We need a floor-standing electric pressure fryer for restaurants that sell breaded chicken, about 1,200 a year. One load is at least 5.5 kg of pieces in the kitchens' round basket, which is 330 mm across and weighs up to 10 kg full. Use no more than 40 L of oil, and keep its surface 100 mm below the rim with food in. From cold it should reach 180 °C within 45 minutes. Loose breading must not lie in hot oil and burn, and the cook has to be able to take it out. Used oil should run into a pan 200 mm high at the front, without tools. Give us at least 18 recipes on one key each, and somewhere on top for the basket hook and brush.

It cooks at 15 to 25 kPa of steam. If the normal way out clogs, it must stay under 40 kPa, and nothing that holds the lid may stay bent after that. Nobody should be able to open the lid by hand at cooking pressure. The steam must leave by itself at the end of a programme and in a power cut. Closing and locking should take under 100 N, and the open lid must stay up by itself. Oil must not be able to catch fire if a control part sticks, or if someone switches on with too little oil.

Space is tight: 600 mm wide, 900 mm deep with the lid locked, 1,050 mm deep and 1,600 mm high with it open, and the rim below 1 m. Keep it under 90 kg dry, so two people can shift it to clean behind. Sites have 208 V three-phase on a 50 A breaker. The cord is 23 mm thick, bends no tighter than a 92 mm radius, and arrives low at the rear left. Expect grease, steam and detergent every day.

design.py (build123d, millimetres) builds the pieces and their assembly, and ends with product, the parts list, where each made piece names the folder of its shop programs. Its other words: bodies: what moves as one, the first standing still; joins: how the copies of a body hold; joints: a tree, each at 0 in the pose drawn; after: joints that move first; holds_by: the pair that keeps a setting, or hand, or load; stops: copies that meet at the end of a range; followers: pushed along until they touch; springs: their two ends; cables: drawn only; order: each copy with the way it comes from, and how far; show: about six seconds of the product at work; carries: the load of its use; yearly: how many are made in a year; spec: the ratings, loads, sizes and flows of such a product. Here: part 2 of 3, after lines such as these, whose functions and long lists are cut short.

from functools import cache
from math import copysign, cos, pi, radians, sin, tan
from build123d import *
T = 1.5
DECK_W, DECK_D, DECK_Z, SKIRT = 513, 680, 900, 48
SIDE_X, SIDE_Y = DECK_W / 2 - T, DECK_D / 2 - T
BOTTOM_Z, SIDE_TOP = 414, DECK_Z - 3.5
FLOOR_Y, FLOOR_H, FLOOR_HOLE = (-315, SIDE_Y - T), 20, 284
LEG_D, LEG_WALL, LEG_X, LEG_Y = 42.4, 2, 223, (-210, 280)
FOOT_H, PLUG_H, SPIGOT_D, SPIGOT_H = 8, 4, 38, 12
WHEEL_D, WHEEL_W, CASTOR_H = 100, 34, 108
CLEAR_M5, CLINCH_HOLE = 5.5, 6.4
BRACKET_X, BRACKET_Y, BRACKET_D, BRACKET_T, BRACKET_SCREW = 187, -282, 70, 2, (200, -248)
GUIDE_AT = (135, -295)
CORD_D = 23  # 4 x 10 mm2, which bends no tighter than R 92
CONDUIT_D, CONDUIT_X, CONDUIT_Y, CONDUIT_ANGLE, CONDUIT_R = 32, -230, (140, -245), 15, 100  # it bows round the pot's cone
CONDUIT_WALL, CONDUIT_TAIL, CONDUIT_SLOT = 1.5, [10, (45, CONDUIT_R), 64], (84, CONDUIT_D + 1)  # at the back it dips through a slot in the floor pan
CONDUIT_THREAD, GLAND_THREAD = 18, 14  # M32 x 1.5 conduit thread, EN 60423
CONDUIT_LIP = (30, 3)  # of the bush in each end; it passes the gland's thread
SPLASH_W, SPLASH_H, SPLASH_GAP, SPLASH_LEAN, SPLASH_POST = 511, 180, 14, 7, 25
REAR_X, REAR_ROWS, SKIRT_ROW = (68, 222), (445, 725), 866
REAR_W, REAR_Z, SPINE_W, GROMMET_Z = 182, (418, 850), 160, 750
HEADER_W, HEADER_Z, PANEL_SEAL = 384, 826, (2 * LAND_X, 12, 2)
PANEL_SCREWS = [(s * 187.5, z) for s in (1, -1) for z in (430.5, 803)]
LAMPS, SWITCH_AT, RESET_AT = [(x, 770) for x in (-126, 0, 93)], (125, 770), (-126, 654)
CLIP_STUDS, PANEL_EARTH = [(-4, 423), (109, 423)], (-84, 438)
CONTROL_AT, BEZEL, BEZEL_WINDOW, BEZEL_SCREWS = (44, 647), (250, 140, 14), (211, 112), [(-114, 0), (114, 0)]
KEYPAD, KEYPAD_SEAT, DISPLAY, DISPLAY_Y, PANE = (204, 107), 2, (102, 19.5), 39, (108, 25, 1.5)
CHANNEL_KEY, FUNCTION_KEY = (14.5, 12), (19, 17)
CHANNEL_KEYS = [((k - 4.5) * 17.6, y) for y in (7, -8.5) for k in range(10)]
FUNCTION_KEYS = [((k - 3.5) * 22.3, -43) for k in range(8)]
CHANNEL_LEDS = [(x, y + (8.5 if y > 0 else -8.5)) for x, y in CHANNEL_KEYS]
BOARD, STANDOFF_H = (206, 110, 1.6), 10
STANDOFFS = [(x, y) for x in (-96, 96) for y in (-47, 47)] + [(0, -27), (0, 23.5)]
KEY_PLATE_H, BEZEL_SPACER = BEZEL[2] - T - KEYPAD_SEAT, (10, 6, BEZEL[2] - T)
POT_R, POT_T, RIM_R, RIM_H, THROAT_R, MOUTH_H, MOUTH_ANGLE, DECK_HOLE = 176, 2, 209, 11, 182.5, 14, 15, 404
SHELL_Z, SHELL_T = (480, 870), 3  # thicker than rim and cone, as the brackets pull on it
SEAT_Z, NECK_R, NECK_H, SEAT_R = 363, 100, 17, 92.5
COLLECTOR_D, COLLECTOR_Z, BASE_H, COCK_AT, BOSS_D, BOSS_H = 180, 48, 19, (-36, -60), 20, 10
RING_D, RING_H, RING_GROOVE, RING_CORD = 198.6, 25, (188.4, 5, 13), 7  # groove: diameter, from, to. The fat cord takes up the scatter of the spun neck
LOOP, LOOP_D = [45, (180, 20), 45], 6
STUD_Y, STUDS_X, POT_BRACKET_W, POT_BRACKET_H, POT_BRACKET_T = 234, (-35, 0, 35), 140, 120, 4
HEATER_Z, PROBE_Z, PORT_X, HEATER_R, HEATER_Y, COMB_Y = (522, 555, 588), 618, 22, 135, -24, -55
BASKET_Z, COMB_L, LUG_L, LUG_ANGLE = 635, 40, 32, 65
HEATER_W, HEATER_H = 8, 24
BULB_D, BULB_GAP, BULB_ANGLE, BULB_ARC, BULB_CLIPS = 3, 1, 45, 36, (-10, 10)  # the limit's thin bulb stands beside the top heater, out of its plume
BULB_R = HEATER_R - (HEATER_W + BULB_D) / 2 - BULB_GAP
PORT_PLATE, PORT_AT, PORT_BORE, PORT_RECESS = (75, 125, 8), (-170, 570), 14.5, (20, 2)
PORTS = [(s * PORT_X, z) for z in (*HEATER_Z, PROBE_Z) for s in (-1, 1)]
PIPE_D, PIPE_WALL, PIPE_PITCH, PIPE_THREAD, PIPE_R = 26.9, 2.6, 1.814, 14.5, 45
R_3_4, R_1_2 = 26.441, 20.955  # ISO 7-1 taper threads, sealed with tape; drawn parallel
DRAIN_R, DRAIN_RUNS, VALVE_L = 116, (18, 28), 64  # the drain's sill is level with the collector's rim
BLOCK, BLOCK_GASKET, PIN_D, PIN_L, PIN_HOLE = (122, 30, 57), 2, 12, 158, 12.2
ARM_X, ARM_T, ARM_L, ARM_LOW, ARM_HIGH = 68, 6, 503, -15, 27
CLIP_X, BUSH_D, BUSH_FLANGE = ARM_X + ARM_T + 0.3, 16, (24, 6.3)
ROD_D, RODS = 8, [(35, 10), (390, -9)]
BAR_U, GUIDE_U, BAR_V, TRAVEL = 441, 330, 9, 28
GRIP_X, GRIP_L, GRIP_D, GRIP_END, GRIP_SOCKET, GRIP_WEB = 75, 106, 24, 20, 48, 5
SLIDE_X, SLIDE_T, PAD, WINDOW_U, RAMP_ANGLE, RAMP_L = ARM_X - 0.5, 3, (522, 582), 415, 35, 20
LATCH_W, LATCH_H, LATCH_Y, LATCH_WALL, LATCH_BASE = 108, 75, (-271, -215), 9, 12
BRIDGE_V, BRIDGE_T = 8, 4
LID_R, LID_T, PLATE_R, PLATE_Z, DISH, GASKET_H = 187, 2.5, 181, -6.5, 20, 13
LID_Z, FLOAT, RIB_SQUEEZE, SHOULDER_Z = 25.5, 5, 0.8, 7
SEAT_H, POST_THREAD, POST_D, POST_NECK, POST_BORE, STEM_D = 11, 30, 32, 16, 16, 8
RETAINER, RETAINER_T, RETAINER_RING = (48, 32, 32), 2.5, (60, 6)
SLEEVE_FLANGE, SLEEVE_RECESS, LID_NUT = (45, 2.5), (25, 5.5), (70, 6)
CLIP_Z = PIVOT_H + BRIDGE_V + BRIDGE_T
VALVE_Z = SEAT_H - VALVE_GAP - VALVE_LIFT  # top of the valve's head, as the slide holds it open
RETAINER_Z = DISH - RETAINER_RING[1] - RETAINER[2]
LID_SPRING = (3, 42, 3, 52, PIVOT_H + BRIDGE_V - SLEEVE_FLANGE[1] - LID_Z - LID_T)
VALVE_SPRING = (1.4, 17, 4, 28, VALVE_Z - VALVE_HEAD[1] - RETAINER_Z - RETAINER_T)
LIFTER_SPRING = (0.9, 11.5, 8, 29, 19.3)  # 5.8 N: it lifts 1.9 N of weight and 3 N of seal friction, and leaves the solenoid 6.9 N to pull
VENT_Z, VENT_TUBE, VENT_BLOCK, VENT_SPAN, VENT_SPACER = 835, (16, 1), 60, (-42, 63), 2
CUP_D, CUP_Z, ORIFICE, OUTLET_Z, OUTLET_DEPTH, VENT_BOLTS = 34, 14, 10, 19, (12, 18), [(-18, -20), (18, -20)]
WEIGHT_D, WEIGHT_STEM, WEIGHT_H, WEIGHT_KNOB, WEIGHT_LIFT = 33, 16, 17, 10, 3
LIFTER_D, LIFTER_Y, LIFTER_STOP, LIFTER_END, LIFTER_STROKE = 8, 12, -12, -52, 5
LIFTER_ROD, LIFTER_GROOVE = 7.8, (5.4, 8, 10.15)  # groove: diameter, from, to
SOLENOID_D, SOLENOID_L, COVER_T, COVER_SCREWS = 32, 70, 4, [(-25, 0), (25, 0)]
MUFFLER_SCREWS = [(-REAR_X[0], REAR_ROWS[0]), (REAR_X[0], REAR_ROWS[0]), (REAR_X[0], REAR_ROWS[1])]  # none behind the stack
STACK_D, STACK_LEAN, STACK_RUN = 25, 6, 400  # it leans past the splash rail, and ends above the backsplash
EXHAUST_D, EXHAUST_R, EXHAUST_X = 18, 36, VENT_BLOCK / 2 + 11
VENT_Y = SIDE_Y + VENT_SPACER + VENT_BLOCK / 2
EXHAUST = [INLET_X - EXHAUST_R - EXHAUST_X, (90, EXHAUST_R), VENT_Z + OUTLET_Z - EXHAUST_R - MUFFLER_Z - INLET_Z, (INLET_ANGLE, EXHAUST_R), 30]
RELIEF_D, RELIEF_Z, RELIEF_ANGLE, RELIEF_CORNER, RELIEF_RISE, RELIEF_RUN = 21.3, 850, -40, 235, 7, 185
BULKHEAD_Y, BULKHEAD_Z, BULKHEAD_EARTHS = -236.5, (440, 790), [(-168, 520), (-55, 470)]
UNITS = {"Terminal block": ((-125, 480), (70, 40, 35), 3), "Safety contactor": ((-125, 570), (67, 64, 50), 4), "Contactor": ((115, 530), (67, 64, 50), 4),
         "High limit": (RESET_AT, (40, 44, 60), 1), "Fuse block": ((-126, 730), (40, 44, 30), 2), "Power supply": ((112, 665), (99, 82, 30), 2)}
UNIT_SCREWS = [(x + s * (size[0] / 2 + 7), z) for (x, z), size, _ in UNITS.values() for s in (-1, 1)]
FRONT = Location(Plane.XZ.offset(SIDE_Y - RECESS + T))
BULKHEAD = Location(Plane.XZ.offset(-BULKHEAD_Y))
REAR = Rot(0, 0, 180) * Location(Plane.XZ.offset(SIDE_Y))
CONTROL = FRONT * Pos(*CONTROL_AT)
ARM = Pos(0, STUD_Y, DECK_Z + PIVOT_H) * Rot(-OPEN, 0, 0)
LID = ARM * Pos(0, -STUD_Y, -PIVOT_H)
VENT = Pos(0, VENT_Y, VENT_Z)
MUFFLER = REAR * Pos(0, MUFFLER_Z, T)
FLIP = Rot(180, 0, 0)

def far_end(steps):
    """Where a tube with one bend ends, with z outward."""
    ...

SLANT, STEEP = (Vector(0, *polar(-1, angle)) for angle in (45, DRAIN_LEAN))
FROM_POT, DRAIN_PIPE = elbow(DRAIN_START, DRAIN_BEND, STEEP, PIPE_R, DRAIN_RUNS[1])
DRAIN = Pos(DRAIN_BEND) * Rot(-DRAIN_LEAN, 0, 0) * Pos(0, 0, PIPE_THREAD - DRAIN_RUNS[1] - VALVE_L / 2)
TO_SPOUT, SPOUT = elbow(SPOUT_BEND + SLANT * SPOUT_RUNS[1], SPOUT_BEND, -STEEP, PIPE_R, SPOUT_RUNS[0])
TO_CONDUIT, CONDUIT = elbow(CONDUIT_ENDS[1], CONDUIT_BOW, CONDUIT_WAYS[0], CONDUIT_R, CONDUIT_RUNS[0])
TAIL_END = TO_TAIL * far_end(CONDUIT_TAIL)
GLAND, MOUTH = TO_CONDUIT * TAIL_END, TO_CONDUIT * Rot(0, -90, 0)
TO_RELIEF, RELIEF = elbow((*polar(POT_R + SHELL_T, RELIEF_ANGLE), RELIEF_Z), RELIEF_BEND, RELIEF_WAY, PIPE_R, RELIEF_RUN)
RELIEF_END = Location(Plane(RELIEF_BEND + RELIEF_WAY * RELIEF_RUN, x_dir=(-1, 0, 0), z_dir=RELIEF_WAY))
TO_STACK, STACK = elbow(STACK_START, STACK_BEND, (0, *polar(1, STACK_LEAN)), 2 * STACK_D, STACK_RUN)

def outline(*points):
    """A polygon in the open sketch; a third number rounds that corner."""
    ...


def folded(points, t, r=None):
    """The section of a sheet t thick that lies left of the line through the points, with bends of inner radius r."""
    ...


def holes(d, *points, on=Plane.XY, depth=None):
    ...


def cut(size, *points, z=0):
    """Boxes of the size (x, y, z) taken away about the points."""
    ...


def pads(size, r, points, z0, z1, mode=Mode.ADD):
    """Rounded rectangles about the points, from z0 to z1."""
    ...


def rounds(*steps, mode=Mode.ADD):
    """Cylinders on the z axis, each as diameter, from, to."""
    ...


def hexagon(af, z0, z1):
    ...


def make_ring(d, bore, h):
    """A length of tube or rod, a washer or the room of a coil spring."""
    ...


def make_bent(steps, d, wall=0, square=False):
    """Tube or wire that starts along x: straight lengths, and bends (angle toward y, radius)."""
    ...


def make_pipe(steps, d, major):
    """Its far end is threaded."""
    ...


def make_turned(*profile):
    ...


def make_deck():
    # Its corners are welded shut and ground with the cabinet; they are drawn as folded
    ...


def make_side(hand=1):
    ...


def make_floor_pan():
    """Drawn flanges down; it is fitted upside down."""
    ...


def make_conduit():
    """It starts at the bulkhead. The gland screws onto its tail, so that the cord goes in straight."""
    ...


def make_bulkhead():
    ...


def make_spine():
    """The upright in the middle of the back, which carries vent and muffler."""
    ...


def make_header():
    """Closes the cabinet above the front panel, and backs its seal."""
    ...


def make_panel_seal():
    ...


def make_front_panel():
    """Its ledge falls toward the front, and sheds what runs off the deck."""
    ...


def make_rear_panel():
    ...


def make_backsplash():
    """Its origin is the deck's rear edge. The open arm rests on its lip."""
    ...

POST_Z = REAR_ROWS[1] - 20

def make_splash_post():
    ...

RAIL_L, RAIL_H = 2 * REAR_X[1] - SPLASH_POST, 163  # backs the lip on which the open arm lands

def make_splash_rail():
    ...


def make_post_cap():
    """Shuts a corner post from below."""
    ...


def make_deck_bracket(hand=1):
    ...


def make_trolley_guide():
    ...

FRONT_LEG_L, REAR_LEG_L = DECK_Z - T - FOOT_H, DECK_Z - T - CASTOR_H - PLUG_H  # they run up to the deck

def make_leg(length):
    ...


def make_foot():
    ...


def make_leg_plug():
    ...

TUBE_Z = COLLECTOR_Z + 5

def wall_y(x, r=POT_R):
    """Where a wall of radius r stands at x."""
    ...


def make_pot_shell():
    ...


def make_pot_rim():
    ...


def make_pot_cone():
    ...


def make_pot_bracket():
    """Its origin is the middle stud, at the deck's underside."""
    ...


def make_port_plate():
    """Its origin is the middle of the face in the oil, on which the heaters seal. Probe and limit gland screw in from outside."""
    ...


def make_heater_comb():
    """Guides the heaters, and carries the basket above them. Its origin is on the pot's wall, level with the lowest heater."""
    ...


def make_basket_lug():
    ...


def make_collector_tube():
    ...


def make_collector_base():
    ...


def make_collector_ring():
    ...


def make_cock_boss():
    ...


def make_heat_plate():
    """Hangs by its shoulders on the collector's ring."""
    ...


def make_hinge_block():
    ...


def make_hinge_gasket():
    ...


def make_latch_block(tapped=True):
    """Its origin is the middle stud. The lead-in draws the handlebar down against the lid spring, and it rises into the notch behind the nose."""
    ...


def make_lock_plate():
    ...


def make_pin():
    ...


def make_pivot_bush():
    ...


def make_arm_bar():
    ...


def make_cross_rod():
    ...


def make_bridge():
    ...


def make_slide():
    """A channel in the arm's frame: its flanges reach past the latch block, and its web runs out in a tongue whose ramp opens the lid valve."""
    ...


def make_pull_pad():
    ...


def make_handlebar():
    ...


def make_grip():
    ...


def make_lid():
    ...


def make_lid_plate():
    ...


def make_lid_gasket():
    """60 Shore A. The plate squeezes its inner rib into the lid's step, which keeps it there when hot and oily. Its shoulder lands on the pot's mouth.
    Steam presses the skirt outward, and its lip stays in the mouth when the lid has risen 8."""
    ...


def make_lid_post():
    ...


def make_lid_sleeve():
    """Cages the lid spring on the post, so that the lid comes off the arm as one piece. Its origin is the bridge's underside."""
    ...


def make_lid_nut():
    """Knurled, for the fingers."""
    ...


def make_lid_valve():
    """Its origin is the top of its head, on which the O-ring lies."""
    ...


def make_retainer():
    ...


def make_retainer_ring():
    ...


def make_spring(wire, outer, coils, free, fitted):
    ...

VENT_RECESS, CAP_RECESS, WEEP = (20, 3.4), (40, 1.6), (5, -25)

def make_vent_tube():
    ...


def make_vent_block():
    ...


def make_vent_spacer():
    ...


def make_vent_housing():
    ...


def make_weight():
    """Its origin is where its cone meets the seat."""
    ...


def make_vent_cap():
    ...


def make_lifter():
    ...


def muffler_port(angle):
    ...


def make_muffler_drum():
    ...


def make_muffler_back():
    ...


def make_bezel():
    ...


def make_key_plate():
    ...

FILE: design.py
def make_keypad():
    """Each key hangs on a thin skin and pushes its switch by a plunger. The channel lights shine through a skin at the foot of their slots."""
    face, skin = 3.2, 0.4
    with BuildPart() as p:
        pads((217, 122), 3, [(0, 0)], 0, KEYPAD_SEAT + 0.4)
        pads(KEYPAD, 4, [(0, 0)], 0, face)
        for (w, h), keys in ((CHANNEL_KEY, CHANNEL_KEYS), (FUNCTION_KEY, FUNCTION_KEYS)):
            pads((w, h), 2.5, keys, face, face + 1.8)
            pads((w + 2.3, h + 2.3), 3.6, keys, 0, face - skin, Mode.SUBTRACT)
        with Locations(*CHANNEL_KEYS, *FUNCTION_KEYS):
            rounds((5, 5.5 - STANDOFF_H, face))
        pads((6, 1.4), 0.5, CHANNEL_LEDS, 2 * skin, face, Mode.SUBTRACT)
        pads(DISPLAY, 1.5, [(0, DISPLAY_Y)], 0, face, Mode.SUBTRACT)
        pads(PANE, 2, [(0, DISPLAY_Y)], 0, PANE[2], Mode.SUBTRACT)
    return p.part


def make_pane():
    with BuildPart() as p:
        pads(PANE, 2, [(0, 0)], 0, PANE[2])
    return p.part


def make_board():
    with BuildPart() as p:
        pads(BOARD, 2, [(0, 0)], 0, BOARD[2])
        holes(3.2, *STANDOFFS)
    return p.part


def make_switch_guard():
    with BuildPart() as p:
        with BuildSketch(Plane.XZ):
            folded([(-13.5, 16), (-13.5, 0), (13.5, 0), (13.5, 16)], T)
        extrude(amount=17, both=True)
        Hole(6.1)
    return p.part


# Bought parts


@cache
def make_screw(d, length, head, high, drive="cross"):
    with BuildPart() as p:
        rounds((head, 0, high))
        fillet(p.edges().sort_by(Axis.Z)[-1], high * (0.1 if drive == "hex" else 0.55))
        rounds((d, -length, 0))
        if drive == "cross":
            cut((d, d / 5, high), (0, 0), z=high)
            cut((d / 5, d, high), (0, 0), z=high)
        else:
            with BuildSketch(Plane.XY.offset(high)):
                RegularPolygon(0.4 * d, 6, major_radius=False)
            extrude(amount=-high / 2, mode=Mode.SUBTRACT)
    return p.part


@cache
def make_nut(d, af, h):
    with BuildPart() as p:
        hexagon(af, 0, h)
        Hole(d / 2)
    return p.part


@cache
def make_stepped(bore, *steps):
    with BuildPart() as p:
        rounds(*steps)
        if bore:
            Hole(bore / 2)
    return p.part


@cache
def make_e_clip(groove, outer, t):
    with BuildPart() as p:
        add(make_ring(outer, groove, t))
        cut((outer, 0.84 * groove, 2 * t), (outer / 2, 0))
    return p.part


def make_circlip():
    with BuildPart() as p:
        rounds((19.5, 0, 1))
        pads((4, 8), 1.5, [(9.3, 0)], 0, 1)
        Hole(7.6)
        cut((12, 1, 4), (10, 0))
    return p.part


@cache
def make_o_ring(bore, cord):
    with BuildPart() as p:
        Torus((bore + cord) / 2, cord / 2)
    return p.part


@cache
def make_castor_fork():
    """Its origin is the axle."""
    top = CASTOR_H - WHEEL_D / 2
    with BuildPart() as p:
        with BuildSketch(Plane.XZ):
            folded([(21, -14), (21, 12), (29, top), (-29, top), (-21, 12), (-21, -14)], 3)
        extrude(amount=30, both=True)
        with BuildSketch(Plane.YZ):
            outline((-26, top), (-26, top - 10), (-10, -12, 9), (10, -12, 9), (26, top - 10), (26, top))
        extrude(amount=30, both=True, mode=Mode.INTERSECT)
        rounds((12, top, top + 20))
        with Locations(Plane.YZ):
            rounds((8, -21, 21), (14, -27, -21), (14, 21, 27))
    return p.part


def make_wheel():
    w = WHEEL_W / 2
    return make_turned((4.1, -w), (WHEEL_D / 2, -w, 13), (WHEEL_D / 2, w, 13), (4.1, w))


@cache
def make_heater():
    """A flat sheathed ring with two M14 x 1.5 cold ends; its origin is on the pot's axis."""
    with BuildPart() as p:
        with Locations((0, HEATER_Y, -HEATER_H / 2)):
            add(make_ring(2 * HEATER_R + HEATER_W, 2 * HEATER_R - HEATER_W, HEATER_H))
        cut((2 * PORT_X - 14, 40, 40), (0, HEATER_Y - HEATER_R))
        with Locations(Plane.XZ.offset(-PORT_AT[0])), GridLocations(2 * PORT_X, 0, 2, 1):
            rounds((14, -14, 20), (22, -4, 0), (9, 20, 25), (5, 25, 32))
    return p.part


def make_fitting(thread, length, af, *steps, bores=()):
    """A screwed plug with a hexagon; its origin is the face on which it seals."""
    with BuildPart() as p:
        rounds((thread, -length, 0), *steps)
        hexagon(af, 0, 8)
        rounds(*bores, mode=Mode.SUBTRACT)
    return p.part


def make_bulb():
    """Curved like the heater, about its origin; its middle is on -y."""
    with BuildPart() as p:
        with BuildSketch(Plane.YZ.rotated((0, 0, -BULB_ARC / 2))), Locations((-BULB_R, 0)):
            Circle(BULB_D / 2)
        revolve(axis=Axis.Z, revolution_arc=BULB_ARC)
    return p.part


@cache
def make_bulb_clip():
    """Its origin is in the sheath, level with the bulb. Its eye keeps the bulb off the sheath; its barbs spring in under the sheath, and draw the eye shut."""
    r, w, bulb = BULB_D / 2, HEATER_W / 2, HEATER_R - BULB_R
    heel, knee = bulb - r * tan(radians(22.5)), r + 0.2 - HEATER_H
    eye = [(bulb + r, r), (bulb + r, -r), (heel, -r), (w, heel - w - r)]
    leg = [(w, knee), (w - 2, knee - 2), (w + 0.5, knee - 6)]
    with BuildPart() as p:
        with BuildSketch(Plane.YZ):
            folded([*[(-y, z) for y, z in leg[::-1]], (-w, r), *eye, *leg], 0.4)
        extrude(amount=3, both=True)
    return p.part


def make_conduit_bush():
    """Its origin is the conduit's end, and its lip is rounded."""
    (lip, thick), bore, sleeve = CONDUIT_LIP, CORD_D / 2 + 1.5, CONDUIT_D / 2 - CONDUIT_WALL
    return make_turned((bore, -12, 1), (sleeve, -12), (sleeve, 0), (lip / 2, 0), (lip / 2, thick), (bore, thick, 1.5))


def make_valve_body():
    end = VALVE_L / 2
    with BuildPart() as p:
        rounds((38, -16, 16))
        hexagon(32, -end, end)
        with Locations(Plane.YZ):
            rounds((20, 0, 22))
        pads((88, 14), 2, [(14, -23)], -14, -12)
        with Locations((-24, -24), (47, -24)):
            rounds((9, -12, -10))
        rounds((R_3_4, end - PIPE_THREAD, end), (R_3_4, -end, PIPE_THREAD - end), (19, -end, end), mode=Mode.SUBTRACT)
        Sphere(15.05, mode=Mode.SUBTRACT)
        with Locations(Plane.YZ):
            rounds((12.1, 0, 22), mode=Mode.SUBTRACT)
    return p.part


def make_valve_lever():
    """Shut, it points to the front, away from the hot collector; it is pulled down to open."""
    with BuildPart() as p:
        Sphere(15)
        with Locations(Plane.YZ):
            rounds((12, 0, 50), (17, 48, 64))
            with Locations((-39, 0, 62)):
                Box(90, 14, 4)
            with Locations((-62, 0, 59)):
                Box(44, 16, 12)
        holes(19, (0, 0), on=Plane.XZ)
    return p.part


def make_safety_valve():
    """Its origin is the pipe's end. It blows downward, and its ring lifts it by hand."""
    with BuildPart() as p:
        hexagon(27, -PIPE_THREAD, 0)
        rounds((28, 0, 24), (20, 24, 42), (5, 42, 47))
        with Locations(Plane.XZ.offset(0)), Locations((0, 12)):
            rounds((20, 0, 24))
        with Locations(Plane.YZ.offset(-1)), Locations((-9, 52)):
            add(make_ring(25, 21, 2))
        rounds((R_1_2, -PIPE_THREAD, 0), mode=Mode.SUBTRACT)
    return p.part


def make_cock():
    with BuildPart() as p:
        rounds((10, -9, 0))
        hexagon(15, 0, 11)
        pads((4, 20), 1, [(0, 0)], 11, 22)
    return p.part


def make_jacket():
    with BuildPart() as p:
        add(make_ring(2 * (POT_R + SHELL_T + 38), 2 * (POT_R + SHELL_T), 255))
        cut((100, 100, 510), (0, -POT_R))
    return p.part


def make_unit(name):
    _, (w, h, d), poles = UNITS[name]
    with BuildPart() as p:
        pads((w + 28, 20), 2, [(0, 0)], 0, 3)
        pads((w, h), 2, [(0, 0)], 0, d)
        with GridLocations(w + 14, 0, 2, 1):
            Hole(CLEAR_M5 / 2)
        with GridLocations(w / poles, h - 14, poles, 2):
            rounds((7, d, d + 2))
        if name.lower().endswith("contactor"):
            pads((w, h - 28), 2, [(0, 0)], d, 76)
        if name == "High limit":
            rounds((6, d, 86))
    return p.part


def make_switch():
    with BuildPart() as p:
        pads((20, 32), 1, [(0, 0)], -22 - T, -T)
        rounds((12, -T, 7))
        with GridLocations(12, 22, 2, 2):
            rounds((5, -27, -22))
    return p.part


def make_lamp():
    return make_turned((0, -20), (5, -20), (5, 0), (7.5, 0), (7.5, 1.5), (5, 4), (4, 4), (4, -2), (0, -2))


def make_toggle():
    return make_turned((0, 0), (4, 0), (2.6, 14, 2), (0, 14))

def make_clip():
    with BuildPart() as p:
        with BuildSketch():
            outline((-4, -4, 3), (4, -4, 3), (4, 16), (-4, 16))
        extrude(amount=1)
        Hole(1.7)
        with Locations(Plane.YZ.offset(-4)), Locations((16, 4)):
            add(make_ring(8, 6, 8))
    return p.part


def place(frame, points, out=0, turn=Location()):
    return [frame * Pos(x, y, out) * turn for x, y in points]


def across(frame, u, v, x):
    """Two places on the arm's frame at x to each side, with z outward."""
    return [frame * Pos(s * x, -u, v) * Rot(0, s * 90, 0) for s in (-1, 1)]


DECK = Pos(0, 0, DECK_Z)
DECK_SCREWS = [(s * BRACKET_SCREW[0], BRACKET_SCREW[1]) for s in (-1, 1)]
SPINE_SCREWS = [(s * REAR_X[0], z) for s in (-1, 1) for z in REAR_ROWS]

CLINCHED = {
    "Deck-1": place(DECK, DECK_SCREWS, -T, FLIP),
    **{side: place(FRONT, [(s * x, z) for x, z in PANEL_SCREWS[:2]], -2 * T, FLIP) + place(REAR, [(-s * REAR_X[1], z) for z in (*REAR_ROWS, SKIRT_ROW)], -T, FLIP)
       for side, s in (("Right side-1", 1), ("Left side-1", -1))},
    "Spine-1": place(REAR, SPINE_SCREWS + [(x, VENT_Z + z) for x, z in VENT_BOLTS], -T, FLIP),
    "Front panel-1": place(CONTROL, BEZEL_SCREWS, -T, FLIP),
    "Bulkhead-1": place(BULKHEAD, UNIT_SCREWS, -T, FLIP),
}
STUD_ROWS = [DECK * Pos(0, s * STUD_Y, -T) for s in (1, -1)]
PORT_FACE = Location(Plane.XZ.offset(-PORT_AT[0]))
BULB = Pos(0, HEATER_Y, HEATER_Z[2] + (HEATER_H - BULB_D) / 2) * Rot(0, 0, -BULB_ANGLE)
BULB_END = BULB * Rot(0, 0, BULB_ARC / 2) * Pos(0, -BULB_R) * Rot(0, 90, 0)
BULB_BOW = BULB_R * (1 - cos(radians(BULB_ARC / 2)))
AXLES = [Pos(s * LEG_X, LEG_Y[1], WHEEL_D / 2) for s in (-1, 1)]
LIFTER = VENT * Pos(0, LIFTER_Y)
TOGGLE = FRONT * Pos(*SWITCH_AT, 7.7)
PCB = CONTROL * Pos(0, 0, KEY_PLATE_H - STANDOFF_H - BOARD[2])
DRUM = MUFFLER * Pos(0, 0, 2)
COCK_SEATS = [Pos(*COCK_AT, COLLECTOR_Z) * FLIP, DRUM * Location(muffler_port(180))]
EARTH_SEATS = [*place(BULKHEAD, BULKHEAD_EARTHS), FRONT * Pos(*PANEL_EARTH, -T) * FLIP]
OUTLET = VENT * Pos(-VENT_BLOCK / 2, 0, OUTLET_Z) * Rot(0, -90, 0)

if __name__ == "__main__":
    m5x10, clinch, pin, bar = make_screw(5, 10, 9.5, 3.7), make_stepped(5, (6.4, -0.9, 0), (8.7, 0, 2)), make_pin(), make_arm_bar()
    lamp, lens = make_lamp(), make_turned((0, -2), (4, -2), (4, 7, 3), (0, 7))
    assembly = Compound(children=[
        DECK * make_deck(),  # Deck-1
        Pos(0, 0, BOTTOM_Z) * make_side(1),  # Right side-1
        Pos(0, 0, BOTTOM_Z) * make_side(-1),  # Left side-1
        Pos(0, sum(FLOOR_Y) / 2, BOTTOM_Z) * FLIP * make_floor_pan(),  # Floor pan-1
        BULKHEAD * make_bulkhead(),  # Bulkhead-1
        REAR * make_spine(),  # Spine-1
        FRONT * Pos(0, 0, -2 * T) * make_header(),  # Header-1
        FRONT * Pos(0, HEADER_Z + 4 + PANEL_SEAL[1] / 2, -2 * T) * make_panel_seal(),  # Panel seal-1
        FRONT * make_front_panel(),  # Front panel-1
        TO_CONDUIT * make_conduit(),  # Conduit-1
        *[at * make_rear_panel() for at in place(REAR, [(s * sum(REAR_X) / 2, sum(REAR_Z) / 2) for s in (-1, 1)])],  # Rear panel
        DECK * Pos(0, DECK_D / 2) * make_backsplash(),  # Backsplash-1
        *[Pos(s * REAR_X[1], (DECK_D + SPLASH_POST) / 2, POST_Z) * Rot(0, -90, 0) * make_splash_post() for s in (-1, 1)],  # Splash post
        DECK * Pos(0, DECK_D / 2) * Rot(-SPLASH_LEAN, 0, 0) * Pos(-RAIL_L / 2, SPLASH_POST / 2, RAIL_H) * make_splash_rail(),  # Splash rail-1
        *[Pos(0, 0, BOTTOM_Z + 2 * T) * Rot(0, turn, 0) * make_post_cap() for turn in (0, 180)],  # Post cap
        DECK * Pos(BRACKET_X, BRACKET_Y) * make_deck_bracket(1),  # Right bracket-1
        DECK * Pos(-BRACKET_X, BRACKET_Y) * make_deck_bracket(-1),  # Left bracket-1
        Pos(*GUIDE_AT, BOTTOM_Z) * make_trolley_guide(),  # Trolley guide-1
        *[Pos(s * LEG_X, LEG_Y[0], FOOT_H) * make_leg(FRONT_LEG_L) for s in (-1, 1)],  # Front leg
        *[Pos(s * LEG_X, LEG_Y[0]) * make_foot() for s in (-1, 1)],  # Foot
        *[Pos(s * LEG_X, LEG_Y[1], CASTOR_H + PLUG_H) * make_leg(REAR_LEG_L) for s in (-1, 1)],  # Rear leg
        *[Pos(s * LEG_X, LEG_Y[1], CASTOR_H) * make_leg_plug() for s in (-1, 1)],  # Leg plug
        *[at * make_castor_fork() for at in AXLES],  # Castor fork
        *[at * Rot(0, 90, 0) * make_wheel() for at in AXLES],  # Castor wheel
        *[at * clinch for places in CLINCHED.values() for at in places],  # Clinch nut
        *[at * m5x10 for at in place(FRONT, PANEL_SCREWS) + place(REAR, [(s * REAR_X[1], REAR_ROWS[0]) for s in (-1, 1)] + [(-REAR_X[0], REAR_ROWS[1])], T)],  # Panel screw
        *[at * m5x10 for at in place(REAR, [(s * REAR_X[1], z) for s in (-1, 1) for z in (REAR_ROWS[1], SKIRT_ROW)], 2 * T)],  # Post screw
        *[at * make_screw(5, 10, 9.5, 2.75, "button") for at in place(DECK, DECK_SCREWS, BRACKET_T)],  # Bracket screw

        DECK * make_pot_rim(),  # Pot rim-1
        Pos(0, 0, SHELL_Z[0]) * make_pot_shell(),  # Pot shell-1
        Pos(0, 0, SEAT_Z) * make_pot_cone(),  # Pot cone-1
        *[at * Rot(0, 0, turn) * make_pot_bracket() for at, turn in zip(STUD_ROWS, (0, 180))],  # Pot bracket
        *[Pos(s * wall_y(COMB_Y - 1.5), COMB_Y + s * 1.5, HEATER_Z[0]) * Rot(90, 90 - s * 90, 0) * make_heater_comb() for s in (-1, 1)],  # Heater comb
        *[Rot(0, 0, 90 - s * LUG_ANGLE) * Pos(POT_R, 1.5, BASKET_Z) * Rot(90, 0, 0) * make_basket_lug() for s in (-1, 1)],  # Basket lug
        PORT_FACE * Pos(0, PORT_AT[1]) * make_port_plate(),  # Port plate-1
        *[at * make_o_ring(15, 2.5) for at in place(PORT_FACE, PORTS[:6], 1)],  # Heater seal
        *[at * make_nut(14, 21, 7) for at in place(PORT_FACE, PORTS[:6], PORT_PLATE[2])],  # Heater nut
        *[Pos(0, 0, z) * make_heater() for z in HEATER_Z],  # Heater
        PORT_FACE * Pos(*PORTS[7], PORT_PLATE[2]) * make_fitting(14, 8, 19, (5, -43, 0), (7, 0, 20)),  # Probe-1
        PORT_FACE * Pos(*PORTS[6], PORT_PLATE[2]) * make_fitting(14, 8, 19, (13, 0, 20)),  # Limit gland-1
        BULB * make_bulb(),  # Limit bulb-1
        *[BULB * Rot(0, 0, angle) * Pos(0, -HEATER_R) * make_bulb_clip() for angle in BULB_CLIPS],  # Bulb clip
        Pos(0, 0, SHELL_Z[0]) * make_jacket(),  # Insulation-1
        FROM_POT * make_pipe(DRAIN_PIPE, PIPE_D, R_3_4),  # Drain pipe-1
        DRAIN * make_valve_body(),  # Drain valve-1
        DRAIN * make_valve_lever(),  # Drain lever-1
        TO_SPOUT * make_pipe(SPOUT, PIPE_D, R_3_4),  # Spout-1
        Pos(0, 0, TUBE_Z) * Rot(0, 0, 90) * make_collector_tube(),  # Collector tube-1
        Pos(0, 0, COLLECTOR_Z + T) * make_collector_base(),  # Collector base-1
        Pos(0, 0, SEAT_Z) * make_collector_ring(),  # Collector ring-1
        Pos(0, 0, SEAT_Z + sum(RING_GROOVE[1:]) / 2) * make_o_ring(RING_GROOVE[0], RING_CORD),  # Collector seal-1
        Pos(LOOP[1][1], -wall_y(LOOP[1][1], (COLLECTOR_D - LOOP_D) / 2 - T), SEAT_Z + RING_H - 30) * Rot(90, 0, 0) * Rot(0, 0, 90) * make_bent(LOOP, LOOP_D),  # Collector loop-1
        *[at * make_cock_boss() for at in COCK_SEATS],  # Cock boss
        *[at * Pos(0, 0, BOSS_H) * make_cock() for at in COCK_SEATS],  # Drain cock
        Pos(0, 0, SEAT_Z + RING_H) * Rot(90, 0, 0) * make_heat_plate(),  # Heat plate-1

        DECK * Pos(0, STUD_Y) * make_hinge_gasket(),  # Hinge gasket-1
        *[DECK * Pos(x, STUD_Y) * make_ring(20, 10.5, BLOCK_GASKET) for x in STUDS_X],  # Stop washer
        DECK * Pos(0, STUD_Y, BLOCK_GASKET) * make_hinge_block(),  # Hinge block-1
        DECK * Pos(0, -STUD_Y) * make_latch_block(),  # Latch block-1
        *[at * Pos(x, 0, T + LATCH_BASE) * make_stepped(0, (10, -35, 0)) for at in STUD_ROWS for x in STUDS_X],  # Stud
        *[at * Pos(x, 0, -POT_BRACKET_T - 2) * make_ring(20, 10.5, 2) for at in STUD_ROWS for x in STUDS_X],  # Stud washer
        *[at * Pos(0, 0, -POT_BRACKET_T - 4) * make_lock_plate() for at in STUD_ROWS],  # Lock plate
        *[at * Pos(x, 0, -POT_BRACKET_T - (2 if x else 4)) * FLIP * make_nut(10, 16, 8.4) for at in STUD_ROWS for x in STUDS_X],  # Stud nut
        *[at * Rot(0, 90, 0) * pin for at in (ARM, ARM * Pos(0, -GUIDE_U, BAR_V))],  # Pin
        *[at * make_e_clip(9, 18.5, 1.1) for at in across(ARM, 0, 0, CLIP_X) + across(ARM, GUIDE_U, BAR_V, CLIP_X)],  # Pin clip
        *[at * make_ring(24, 13, 0.7) for at in across(ARM, 0, 0, BLOCK[0] / 2)],  # Friction washer
        *[at * make_pivot_bush() for at in across(ARM, 0, 0, ARM_X)],  # Pivot bush
        *[ARM * Pos(s * (ARM_X + ARM_T / 2), 0) * Rot(90, -90, 0) * bar for s in (-1, 1)],  # Arm bar
        *[ARM * Pos(-ARM_X, -u, v) * Rot(0, 90, 0) * make_cross_rod() for u, v in RODS],  # Cross rod
        ARM * Pos(0, -STUD_Y, BRIDGE_V) * make_bridge(),  # Bridge-1
        ARM * make_slide(),  # Latch slide-1
        ARM * Pos(0, -sum(PAD) / 2, ARM_HIGH - 8 - SLIDE_T) * make_pull_pad(),  # Pull pad-1
        ARM * Pos(0, -BAR_U, BAR_V) * Rot(0, 90, 0) * make_handlebar(),  # Handlebar-1
        *[at * make_grip() for at in across(ARM, BAR_U, BAR_V, GRIP_X)],  # Grip
        *[at * make_screw(6, 16, 10, 6, "hex") for at in across(ARM, BAR_U, BAR_V, GRIP_X + GRIP_SOCKET + GRIP_WEB)],  # Grip screw, thread lock

        LID * make_lid(),  # Lid-1
        LID * make_lid_post(),  # Lid post-1
        LID * make_lid_plate(),  # Lid plate-1
        LID * make_lid_gasket(),  # Lid gasket-1
        LID * Pos(0, 0, DISH - RETAINER_RING[1]) * make_retainer_ring(),  # Retainer ring-1
        LID * Pos(0, 0, RETAINER_Z) * make_retainer(),  # Retainer-1
        LID * Pos(0, 0, VALVE_Z) * make_lid_valve(),  # Lid valve-1
        LID * Pos(0, 0, VALVE_Z + 1.5) * make_o_ring(14, 3),  # Valve seal-1
        LID * Pos(0, 0, RETAINER_Z + RETAINER_T) * make_spring(*VALVE_SPRING),  # Valve spring-1
        LID * Pos(0, 0, LID_Z + LID_T) * make_spring(*LID_SPRING),  # Lid spring-1
        LID * Pos(0, 0, CLIP_Z) * make_circlip(),  # Lid clip-1
        ARM * Pos(0, -STUD_Y, BRIDGE_V) * make_lid_sleeve(),  # Lid sleeve-1
        LID * Pos(0, 0, CLIP_Z) * make_lid_nut(),  # Lid nut-1

        Pos(0, POT_R, VENT_Z) * Rot(-90, 0, 0) * make_vent_tube(),  # Vent tube-1
        REAR * Pos(0, VENT_Z) * make_vent_spacer(),  # Vent spacer-1
        REAR * Pos(0, VENT_Z, VENT_SPACER + VENT_RECESS[1] / 2) * make_o_ring(VENT_TUBE[0], 2.5),  # Vent seal-1
        VENT * make_vent_block(),  # Vent block-1
        REAR * Pos(0, VENT_Z, VENT_SPACER + VENT_BLOCK) * make_vent_housing(),  # Vent housing-1
        *[at * make_screw(5, 70, 8.5, 5, "hex") for at in place(REAR * Pos(0, VENT_Z), VENT_BOLTS, VENT_SPACER + VENT_BLOCK + T)],  # Vent screw
        VENT * Pos(0, 0, CUP_Z + WEIGHT_LIFT) * make_weight(),  # Dead weight-1
        VENT * Pos(0, 0, VENT_SPAN[1] - CAP_RECESS[1] / 2) * make_o_ring(CAP_RECESS[0] - 4, 2),  # Cap seal-1
        VENT * Pos(0, 0, VENT_SPAN[1]) * make_vent_cap(),  # Vent cap-1
        *[at * make_stepped(0, (4, -10, 0), (16, 0, 3.5)) for at in place(VENT, COVER_SCREWS, VENT_SPAN[1] + COVER_T)],  # Thumb screw
        OUTLET * make_fitting(R_1_2, 10, 27, (28, 8, 22), bores=[(15, -10, 22), (EXHAUST_D, EXHAUST_X - VENT_BLOCK / 2, 22)]),  # Exhaust fitting-1
        TO_RELIEF * make_pipe(RELIEF, RELIEF_D, R_1_2),  # Relief pipe-1

        RELIEF_END * make_safety_valve(),  # Safety valve-1
        LIFTER * make_lifter(),  # Lifter-1
        LIFTER * Pos(0, 0, sum(LIFTER_GROOVE[1:]) / 2) * make_o_ring(LIFTER_GROOVE[0], 1.5),  # Lifter seal-1
        LIFTER * Pos(0, 0, LIFTER_STOP - 0.7) * make_e_clip(6, 12, 0.7),  # Lifter clip-1

        LIFTER * Pos(0, 0, VENT_SPAN[0] + 10) * make_spring(*LIFTER_SPRING),  # Lifter spring-1
        LIFTER * Pos(0, 0, VENT_SPAN[0]) * (make_stepped(0, (16, 0, 10), (SOLENOID_D, -SOLENOID_L, 0)) - make_stepped(0, (8.4, 0, 10), (12.2, -35, 0))),  # Solenoid-1
        LIFTER * Pos(0, 0, VENT_SPAN[0]) * (make_stepped(0, (12, -30, -2)) - make_stepped(0, (8, -13, 0))),  # Plunger-1
        MUFFLER * make_muffler_back(),  # Muffler back-1
        DRUM * make_muffler_drum(),  # Muffler drum-1
        *[at * make_stepped(0, (5, -10, 0), (20, 0, 4)) for at in place(REAR, MUFFLER_SCREWS, T + 2)],  # Muffler screw
        TO_STACK * make_bent(STACK, STACK_D, 2),  # Stack-1
        REAR * Pos(EXHAUST_X, VENT_Z + OUTLET_Z, VENT_Y - SIDE_Y) * FLIP * make_bent(EXHAUST, EXHAUST_D, 1.5),  # Exhaust pipe-1

        CONTROL * Pos(0, 0, BEZEL[2]) * make_bezel(),  # Bezel-1
        CONTROL * Pos(0, 0, KEY_PLATE_H) * make_key_plate(),  # Key plate-1
        CONTROL * Pos(0, 0, KEY_PLATE_H) * make_keypad(),  # Keypad-1
        CONTROL * Pos(0, DISPLAY_Y, KEY_PLATE_H) * make_pane(),  # Display pane-1
        PCB * make_board(),  # Board-1
        *[at * make_ring(4.2, 3, STANDOFF_H) for at in place(CONTROL, STANDOFFS, KEY_PLATE_H, FLIP)],  # Standoff
        *[at * make_screw(3, 6, 5.6, 2.4) for at in place(PCB, STANDOFFS, 0, FLIP)],  # Board screw
        *[at * make_screw(5, 20, 9.5, 3.7) for at in place(CONTROL, BEZEL_SCREWS, BEZEL[2])],  # Bezel screw
        *[at * make_ring(*BEZEL_SPACER) for at in place(CONTROL, BEZEL_SCREWS)],  # Bezel spacer
        FRONT * Pos(*LAMPS[0]) * lamp,  # Red lamp-1
        FRONT * Pos(*LAMPS[0]) * lens,  # Red lens-1
        *[at * lamp for at in place(FRONT, LAMPS[1:])],  # Green lamp
        *[at * lens for at in place(FRONT, LAMPS[1:])],  # Green lens
        *[at * make_nut(10, 16, 5) for at in place(FRONT, LAMPS, -T, FLIP)],  # Lamp nut
        FRONT * Pos(*SWITCH_AT) * make_switch_guard(),  # Switch guard-1
        FRONT * Pos(*SWITCH_AT) * make_switch(),  # Switch-1
        TOGGLE * Pos(0, 0, 0.6) * Rot(12, 0, 0) * make_toggle(),  # Toggle-1
        FRONT * Pos(*SWITCH_AT, T) * make_nut(12, 16, 6),  # Switch boot-1
        FRONT * Pos(*RESET_AT) * make_stepped(0, (5.2, -T - 2, -T), (4, -T, 0), (10, 0, 3)),  # Reset plug-1
        BULKHEAD * Pos(*UNITS["Terminal block"][0]) * make_unit("Terminal block"),  # Terminal block-1
        BULKHEAD * Pos(*UNITS["Safety contactor"][0]) * make_unit("Safety contactor"),  # Safety contactor-1
        BULKHEAD * Pos(*UNITS["Contactor"][0]) * make_unit("Contactor"),  # Contactor-1
        BULKHEAD * Pos(*UNITS["High limit"][0]) * make_unit("High limit"),  # High limit-1
        BULKHEAD * Pos(*UNITS["Fuse block"][0]) * make_unit("Fuse block"),  # Fuse block-1
        BULKHEAD * Pos(*UNITS["Power supply"][0]) * make_unit("Power supply"),  # Power supply-1
        *[at * m5x10 for at in place(BULKHEAD, UNIT_SCREWS, 3)],  # Unit screw
        *[at * Pos(0, 0, -T) * make_ring(5, 0, 12) for at in EARTH_SEATS],  # Earth stud
        *[at * make_ring(10, 5.3, 1) for at in EARTH_SEATS],  # Earth lug
        *[at * Pos(0, 0, 1) * make_ring(10, 5.3, 0.6) for at in EARTH_SEATS],  # Lock washer
        *[at * Pos(0, 0, 1.6) * make_nut(5, 8, 4.7) for at in EARTH_SEATS],  # Earth nut
        *[at * make_ring(3, 0, 10) for at in place(FRONT, CLIP_STUDS, 0, FLIP)],  # Clip stud
        *[at * make_clip() for at in place(FRONT, CLIP_STUDS, -T, Rot(0, 180, 0))],  # Cable clip
        *[at * make_nut(3, 5.5, 2.4) for at in place(FRONT, CLIP_STUDS, -T - 1, FLIP)],  # Clip nut
        GLAND * (make_stepped(CORD_D, (42, -GLAND_THREAD, 8), (40, 8, 40)) - make_stepped(0, (CONDUIT_D, -GLAND_THREAD, CONDUIT_LIP[1]))),  # Cord gland-1
        *[at * make_conduit_bush() for at in (MOUTH, GLAND)],  # Conduit bush
        REAR * Pos(0, GROMMET_Z) * make_stepped(8, (18, -T - 2, -T), (14, -T, 0), (18, 0, 2)),  # Grommet-1
    ])


def made(material="stainless steel 304", finish="stainless steel", **words):
    return lambda name: {"folder": name.lower().replace(" ", "_"), "material": material, "finish": finish, **words}


def bought(what, finish="stainless steel", material="stainless steel 304", **words):
    return {"bought": what, "finish": finish, "material": material, **words}


def thread(d, pitch, start, stop, male=True):
    return {"male": male, "d": d, "pitch": pitch, "from": start, "to": stop}


def on_axis(d, pitch, z0, z1, male=True):
    return thread(d, pitch, (0, 0, z0), (0, 0, z1), male)


def of(name, *numbers):
    return [f"{name}-{n}" for n in numbers or [1]]


def all_of(name, count):
    return of(name, *range(1, count + 1))


def point(at):
    return tuple(at.position)


def way(at, x=0, y=0, z=1):
    return tuple((at * Pos(x, y, z)).position - at.position)


def put(copies, direction, travel):
    return {"put": [copies] if isinstance(copies, str) else copies, "from": direction, "travel": travel}


def group(name, first, *steps):
    return {"group": name, "steps": [{"put": [first]}, *steps]}


def terminal(name, pole, row):
    at, (w, h, d), poles = UNITS[name]
    return BULKHEAD * Pos(*at) * Pos((pole - (poles - 1) / 2) * w / poles, row * (h / 2 - 7), d + 2)


def wire(d, colour, start, stop, *by):
    """A lead from one terminal to another, by way of points with their directions."""
    return {"d": d, "finish": f"{colour} plastic", "through": [["frame", point(start), way(start)], *[["frame", *p] for p in by], ["frame", point(stop), way(stop, z=-1)]]}


UP, DOWN, AHEAD, BEHIND, RIGHT, LEFT = (0, 0, 1), (0, 0, -1), (0, -1, 0), (0, 1, 0), (1, 0, 0), (-1, 0, 0)
LID_UP, LID_DOWN, FORWARD, OUTWARD = way(LID), way(LID, z=-1), way(ARM, 0, -1, 0), way(DRAIN, z=-1)
STAINLESS = """Deck, Right side, Left side, Floor pan, Bulkhead, Spine, Header, Front panel, Conduit, Rear panel, Backsplash, Splash post, Splash rail, Post cap, Right bracket, Left bracket, Trolley guide, Front leg, Foot,
Rear leg, Leg plug, Pot rim, Pot shell, Pot cone, Pot bracket, Heater comb, Basket lug, Port plate, Drain pipe, Spout, Collector tube, Collector base, Collector ring, Collector loop, Cock boss,
Heat plate, Hinge block, Latch block, Lock plate, Pin, Arm bar, Cross rod, Bridge, Latch slide, Pull pad, Handlebar, Lid, Lid post, Lid plate, Retainer ring, Retainer, Lid valve, Valve spring,
Lid spring, Lid sleeve, Lid nut, Relief pipe, Vent tube, Vent spacer, Vent block, Vent housing, Dead weight, Vent cap, Lifter, Lifter spring, Muffler back, Muffler drum, Stack, Exhaust pipe, Bezel, Bezel spacer, Key plate, Switch guard"""
MADE = {name.strip(): made() for name in STAINLESS.split(",")} | {
    "Hinge gasket": made("silicone", "grey rubber"), "Pivot bush": made("phosphor bronze", "bronze"), "Grip": made("bakelite", "black plastic"),
    "Lid gasket": made("silicone", "#1f3f9a rubber"), "Keypad": made("silicone", "#dfe2d8 plastic"), "Display pane": made("PC", "#1b1a1a clear"), "Board": made("FR4", "black plastic"),
    "Hinge block": made(threads=[thread(10, 1.5, (x, 0, 0), (x, 0, 16), False) for x in STUDS_X]),
    "Latch block": made(threads=[thread(10, 1.5, (x, 0, 0), (x, 0, LATCH_BASE), False) for x in STUDS_X]),
    **{name: made(threads=[thread(d, PIPE_PITCH, *[point(far_end(steps) * Pos(0, 0, z)) for z in (-PIPE_THREAD, 0)])])
       for name, steps, d in (("Drain pipe", DRAIN_PIPE, R_3_4), ("Spout", SPOUT, R_3_4), ("Relief pipe", RELIEF, R_1_2))},
    "Conduit": made(threads=[thread(CONDUIT_D, 1.5, *[point(TAIL_END * Pos(0, 0, z)) for z in (-CONDUIT_THREAD, 0)])]),
    "Lid sleeve": made(threads=[on_axis(POST_THREAD, 1.5, BRIDGE_T - 1.5, BRIDGE_T + SLEEVE_RECESS[1])]), "Lid nut": made(threads=[on_axis(POST_THREAD, 1.5, 0, LID_NUT[1], False)]),
    "Lid post": made(threads=[on_axis(POST_THREAD, 1.5, SEAT_H, DISH - T)]), "Retainer ring": made(threads=[on_axis(POST_THREAD, 1.5, 0, RETAINER_RING[1], False)])}
CASTOR, VALVE, SOLENOID = "rigid stem castor 100 mm, 120 kg, M12 stem with thread lock", "ball valve Rp 3/4, stainless, PTFE seats, 230 C", "tubular pull solenoid 32 x 70, 24 V 10 W, 9.5 N at 5 mm with its coil hot at 120 C (19 N cold), class H, sealed tube"
SWITCH, RED, GREEN = "toggle switch, two poles, 250 V 6 A", "panel lamp, red LED 24 V, M10", "panel lamp, green LED 24 V, M10"
HARD = "stainless steel 420"  # what is clinched into 304 sheet must be harder than it
CONTACTOR = "contactor, three poles, 240 V 40 A, coil 24 V DC 5 W with suppressor"
PORT_THREAD, LAMP_THREAD = [on_axis(14, 1.5, -8, 0)], [on_axis(10, 0.75, -15, 0)]
BOUGHT = {
    "Castor fork": bought(CASTOR, threads=[on_axis(12, 1.75, CASTOR_H - WHEEL_D / 2, CASTOR_H - WHEEL_D / 2 + 20)]), "Castor wheel": bought(CASTOR, "black plastic", "PA6"),
    "Clinch nut": bought("CLINCH M5", material=HARD), "Panel screw": bought("ISO7045 M5x10"), "Post screw": bought("ISO7045 M5x10"), "Bracket screw": bought("ISO7380 M5x10"),
    "Heater seal": bought("O-ring 15x2.5 FKM", "black rubber", "rubber FKM"), "Heater nut": bought("ISO4035 M14x1.5"),
    "Heater": bought("sheathed immersion heater 208 V 3500 W", grams=900, threads=[thread(14, 1.5, (x, PORT_AT[0] - 4, 0), (x, PORT_AT[0] - 20, 0)) for x in (-PORT_X, PORT_X)]),
    "Probe": bought("temperature probe Pt1000 class A, M14 x 1.5, with sealing ring", threads=PORT_THREAD), "Limit bulb": bought("capillary bulb of the high-limit thermostat, 3 x 80, curved to the heater"),
    "Limit gland": bought("stuffing box M14 x 1.5 with sealing ring, captive on the capillary", threads=PORT_THREAD),
    "Panel seal": bought("self-adhesive silicone foam strip 12 x 2", "grey rubber", "foam"),
    "Bulb clip": bought("stand-off spring clip for a 3 mm thermostat bulb on an 8 x 24 flat heater", material="stainless spring steel 301", flexible=True),
    "Insulation": bought("mineral fibre blanket 38 mm, foil faced, wire tied, 650 C", "aluminium", "felt", grams=900),
    "Drain valve": bought(VALVE, threads=[on_axis(R_3_4, PIPE_PITCH, s * (VALVE_L / 2 - PIPE_THREAD), s * VALVE_L / 2, False) for s in (-1, 1)]), "Drain lever": bought(VALVE, "dark grey paint"),
    "Collector seal": bought("O-ring 188x7 FKM, 55 Shore A", "black rubber", "rubber FKM"), "Drain cock": bought("wing drain plug M10 with seal", threads=[on_axis(10, 1.5, -9, 0)]),
    "Stud": bought("ROD M10x35"), "Stud washer": bought("ISO7089 M10"), "Stop washer": bought("ISO7089 M10"), "Stud nut": bought("ISO4032 M10"), "Pin clip": bought("DIN6799 9"),
    "Friction washer": bought("wave spring washer 13 x 24 of 0.3 strip, 1.5 high when free", material="stainless spring steel 301"),  # takes up the side play; it is too weak to hold the lid
    "Grip screw, thread lock": bought("ISO4762 M6x16"), "Valve seal": bought("O-ring 14x3 FKM, 55 Shore A", "black rubber", "rubber FKM"), "Lid clip": bought("circlip DIN 471 16 x 1", material="stainless spring steel 301", flexible=True),
    "Vent seal": bought("O-ring 16x2.5 FKM", "black rubber", "rubber FKM"), "Thumb screw": bought("knurled screw DIN 653 M4x10", threads=[on_axis(4, 0.7, -10, 0)]),
    "Safety valve": bought("spring safety valve Rp 1/2 for steam, set to 0.3 bar, with lifting ring", grams=200, threads=[on_axis(R_1_2, PIPE_PITCH, -PIPE_THREAD, 0, False)]),
    "Exhaust fitting": bought("tube fitting G 1/2 x 18 with FKM seals and knurled clamp nut", threads=[on_axis(R_1_2, PIPE_PITCH, -10, 0)]),
    "Cap seal": bought("O-ring 36x2 FKM, 55 Shore A", "black rubber", "rubber FKM"), "Lifter seal": bought("O-ring 5.3x1.5 FKM, PTFE coated", "black rubber", "rubber FKM"),
    "Muffler screw": bought("knurled screw DIN 653 M5x10", threads=[on_axis(5, 0.8, -10, 0)]),
    "Vent screw": bought("ISO4762 M5x70"), "Lifter clip": bought("DIN6799 6"),
    "Solenoid": bought(SOLENOID, material="stainless steel 430", threads=[on_axis(16, 2, 0, 10)]), "Plunger": bought(SOLENOID, material="stainless steel 430", threads=[on_axis(8, 1.25, -13, -2, False)]),
    "Standoff": bought("STANDOFF M3x10", material=HARD), "Board screw": bought("ISO7045 M3x6"), "Bezel screw": bought("ISO7045 M5x20"),
    "Red lamp": bought(RED, "chrome", "brass C360", threads=LAMP_THREAD), "Red lens": bought(RED, "#8c1018 plastic", "PC"),
    "Green lamp": bought(GREEN, "chrome", "brass C360", threads=LAMP_THREAD), "Green lens": bought(GREEN, "#0f5a2a plastic", "PC"), "Lamp nut": bought("ISO4035 M10x0.75"),
    "Switch": bought(SWITCH, "black plastic", "bakelite", threads=[on_axis(12, 0.75, 0, 7)]), "Toggle": bought(SWITCH, "black plastic", "bakelite"),
    "Switch boot": bought("sealing nut M12 x 0.75 for toggle switch", "black plastic", "PA6", threads=[on_axis(12, 0.75, 0, 6, False)]),
    "Terminal block": bought("terminal block, three poles, 600 V 60 A", "black plastic", "bakelite", grams=120),
    **{name: bought(CONTACTOR, "dark grey plastic", "bakelite", grams=400) for name in ("Safety contactor", "Contactor")},
    "High limit": bought("high-limit thermostat, thermal cut-out 220 C, manual reset", "zinc steel", "bakelite", grams=120),
    "Fuse block": bought("fuse holder, two poles, with fuses 250 V 2 A", "black plastic", "bakelite", grams=50),
    "Power supply": bought("enclosed power supply 208 V to 24 V DC 35 W", "aluminium", "aluminium 5052-H32", grams=230), "Unit screw": bought("ISO7045 M5x10"),
    "Earth stud": bought("STUD M5x12", material=HARD), "Earth lug": bought("ring terminal M5", "tin", "copper"), "Lock washer": bought("toothed lock washer DIN 6798 A M5"), "Earth nut": bought("ISO4032 M5"),
    "Clip stud": bought("STUD M3x10", material=HARD), "Cable clip": bought("P-clip 6 mm", "white plastic", "PA6"), "Clip nut": bought("ISO4032 M3"),
    "Cord gland": bought("cable gland with female conduit thread M32 x 1.5 and cord clamp, 18 to 25 mm", "black plastic", "PA6", threads=[on_axis(CONDUIT_D, 1.5, -GLAND_THREAD, 0, False)]),
    "Conduit bush": bought("ribbed push-in end bush for 32 mm conduit", "black plastic", "PA6"), "Grommet": bought("grommet 14 mm", "black rubber", "rubber EPDM"),
    "Reset plug": bought("push-in silicone plug for a 4 mm hole in 1.5 sheet, 2 deep behind it", "grey rubber", "silicone", flexible=True)}

numbers = iter(range(1, 99))
NUTS_IN = {host: [f"Clinch nut-{next(numbers)}" for _ in places] for host, places in CLINCHED.items()}
WELDS = {  # TIG, with spot welds where sheets lap
    "Deck-1": ["Pot rim-1", "Right side-1", "Left side-1", "Spine-1", "Header-1", "Relief pipe-1", *all_of("Front leg", 2), *all_of("Rear leg", 2)],
    "Floor pan-1": ["Right side-1", "Left side-1", "Spine-1", "Trolley guide-1", "Conduit-1", *all_of("Front leg", 2), *all_of("Rear leg", 2)],
    **{name: ["Right side-1", "Left side-1"] for name in ("Bulkhead-1", "Header-1")},
    "Backsplash-1": [*all_of("Splash post", 2), "Splash rail-1"], "Splash rail-1": all_of("Splash post", 2),
    "Post cap-1": ["Right side-1"], "Post cap-2": ["Left side-1"],
    **{f"Front leg-{n}": of("Foot", n) for n in (1, 2)}, **{f"Rear leg-{n}": of("Leg plug", n) for n in (1, 2)},
    "Pot shell-1": ["Pot rim-1", "Pot cone-1", "Vent tube-1", "Relief pipe-1", *all_of("Pot bracket", 2), *all_of("Heater comb", 2), *all_of("Basket lug", 2), "Port plate-1"], "Pot cone-1": ["Drain pipe-1"],
    "Collector tube-1": ["Collector base-1", "Collector ring-1", "Collector loop-1"], "Collector base-1": ["Cock boss-1"],
    **{bar: ["Bridge-1", *all_of("Cross rod", 2)] for bar in all_of("Arm bar", 2)}, "Latch slide-1": ["Pull pad-1"], "Lid-1": ["Lid post-1"], "Retainer-1": ["Retainer ring-1"],
    "Muffler drum-1": ["Muffler back-1", "Stack-1", "Exhaust pipe-1", "Cock boss-2"]}
PRESSED = {**NUTS_IN, "Front panel-1": [*NUTS_IN["Front panel-1"], "Earth stud-3", *all_of("Clip stud", 2)], "Bulkhead-1": [*NUTS_IN["Bulkhead-1"], *all_of("Earth stud", 2)],
           "Red lamp-1": ["Red lens-1"], "Green lamp-1": ["Green lens-1"], "Green lamp-2": ["Green lens-2"],  # each lamp comes with its lens set in it
           "Key plate-1": all_of("Standoff", 6), "Conduit-1": all_of("Conduit bush", 2)}


def sides(name, travel, first=1):
    """Two copies that go on from the left and from the right."""
    return [put(f"{name}-{first}", LEFT, travel), put(f"{name}-{first + 1}", RIGHT, travel)]


def side_panel(name):
    return group(name, name, put(NUTS_IN[name][:2], BEHIND, 10), put(NUTS_IN[name][2:], AHEAD, 10))


ORDER = [
    {"put": ["Deck-1"]}, put(NUTS_IN["Deck-1"], DOWN, 10),
    group("pot", "Pot shell-1", put("Port plate-1", AHEAD, 30), put(["Heater comb-1", "Basket lug-1"], RIGHT, 20), put(["Heater comb-2", "Basket lug-2"], LEFT, 20),
          put("Pot cone-1", DOWN, 20), put("Pot rim-1", UP, 20)), put("@pot", UP, 560),
    {"put": ["Pot bracket-1"], "path": [(0, 0, -60), (0, 100, 0)]}, {"put": ["Pot bracket-2"], "path": [(0, 0, -60), (0, -100, 0)]},
    {"put": ["Relief pipe-1"], "path": [(0, 0, -40), (0, 220, 0)]},
    *[step for leg, end in (("Front leg", "Foot"), ("Rear leg", "Leg plug")) for n in (1, 2)
      for step in (group(f"{leg} {n}", f"{leg}-{n}", put(f"{end}-{n}", DOWN, 20)), put(f"@{leg} {n}", DOWN, 60))],
    put("Header-1", DOWN, 80), side_panel("Right side-1"), put("@Right side-1", DOWN, 900), side_panel("Left side-1"), put("@Left side-1", DOWN, 900),
    group("spine", "Spine-1", put(NUTS_IN["Spine-1"], AHEAD, 10)), put("@spine", DOWN, 490),
    group("bulkhead", "Bulkhead-1", put(PRESSED["Bulkhead-1"], BEHIND, 15)), put("@bulkhead", DOWN, 400),
    group("floor", "Floor pan-1", put("Trolley guide-1", DOWN, 10), put("Conduit-1", way(GLAND, z=-1), 110)), put("@floor", DOWN, 440), put(all_of("Post cap", 2), DOWN, 10),
    put("Vent tube-1", BEHIND, 180), put("Drain pipe-1", tuple(SLANT), 20),
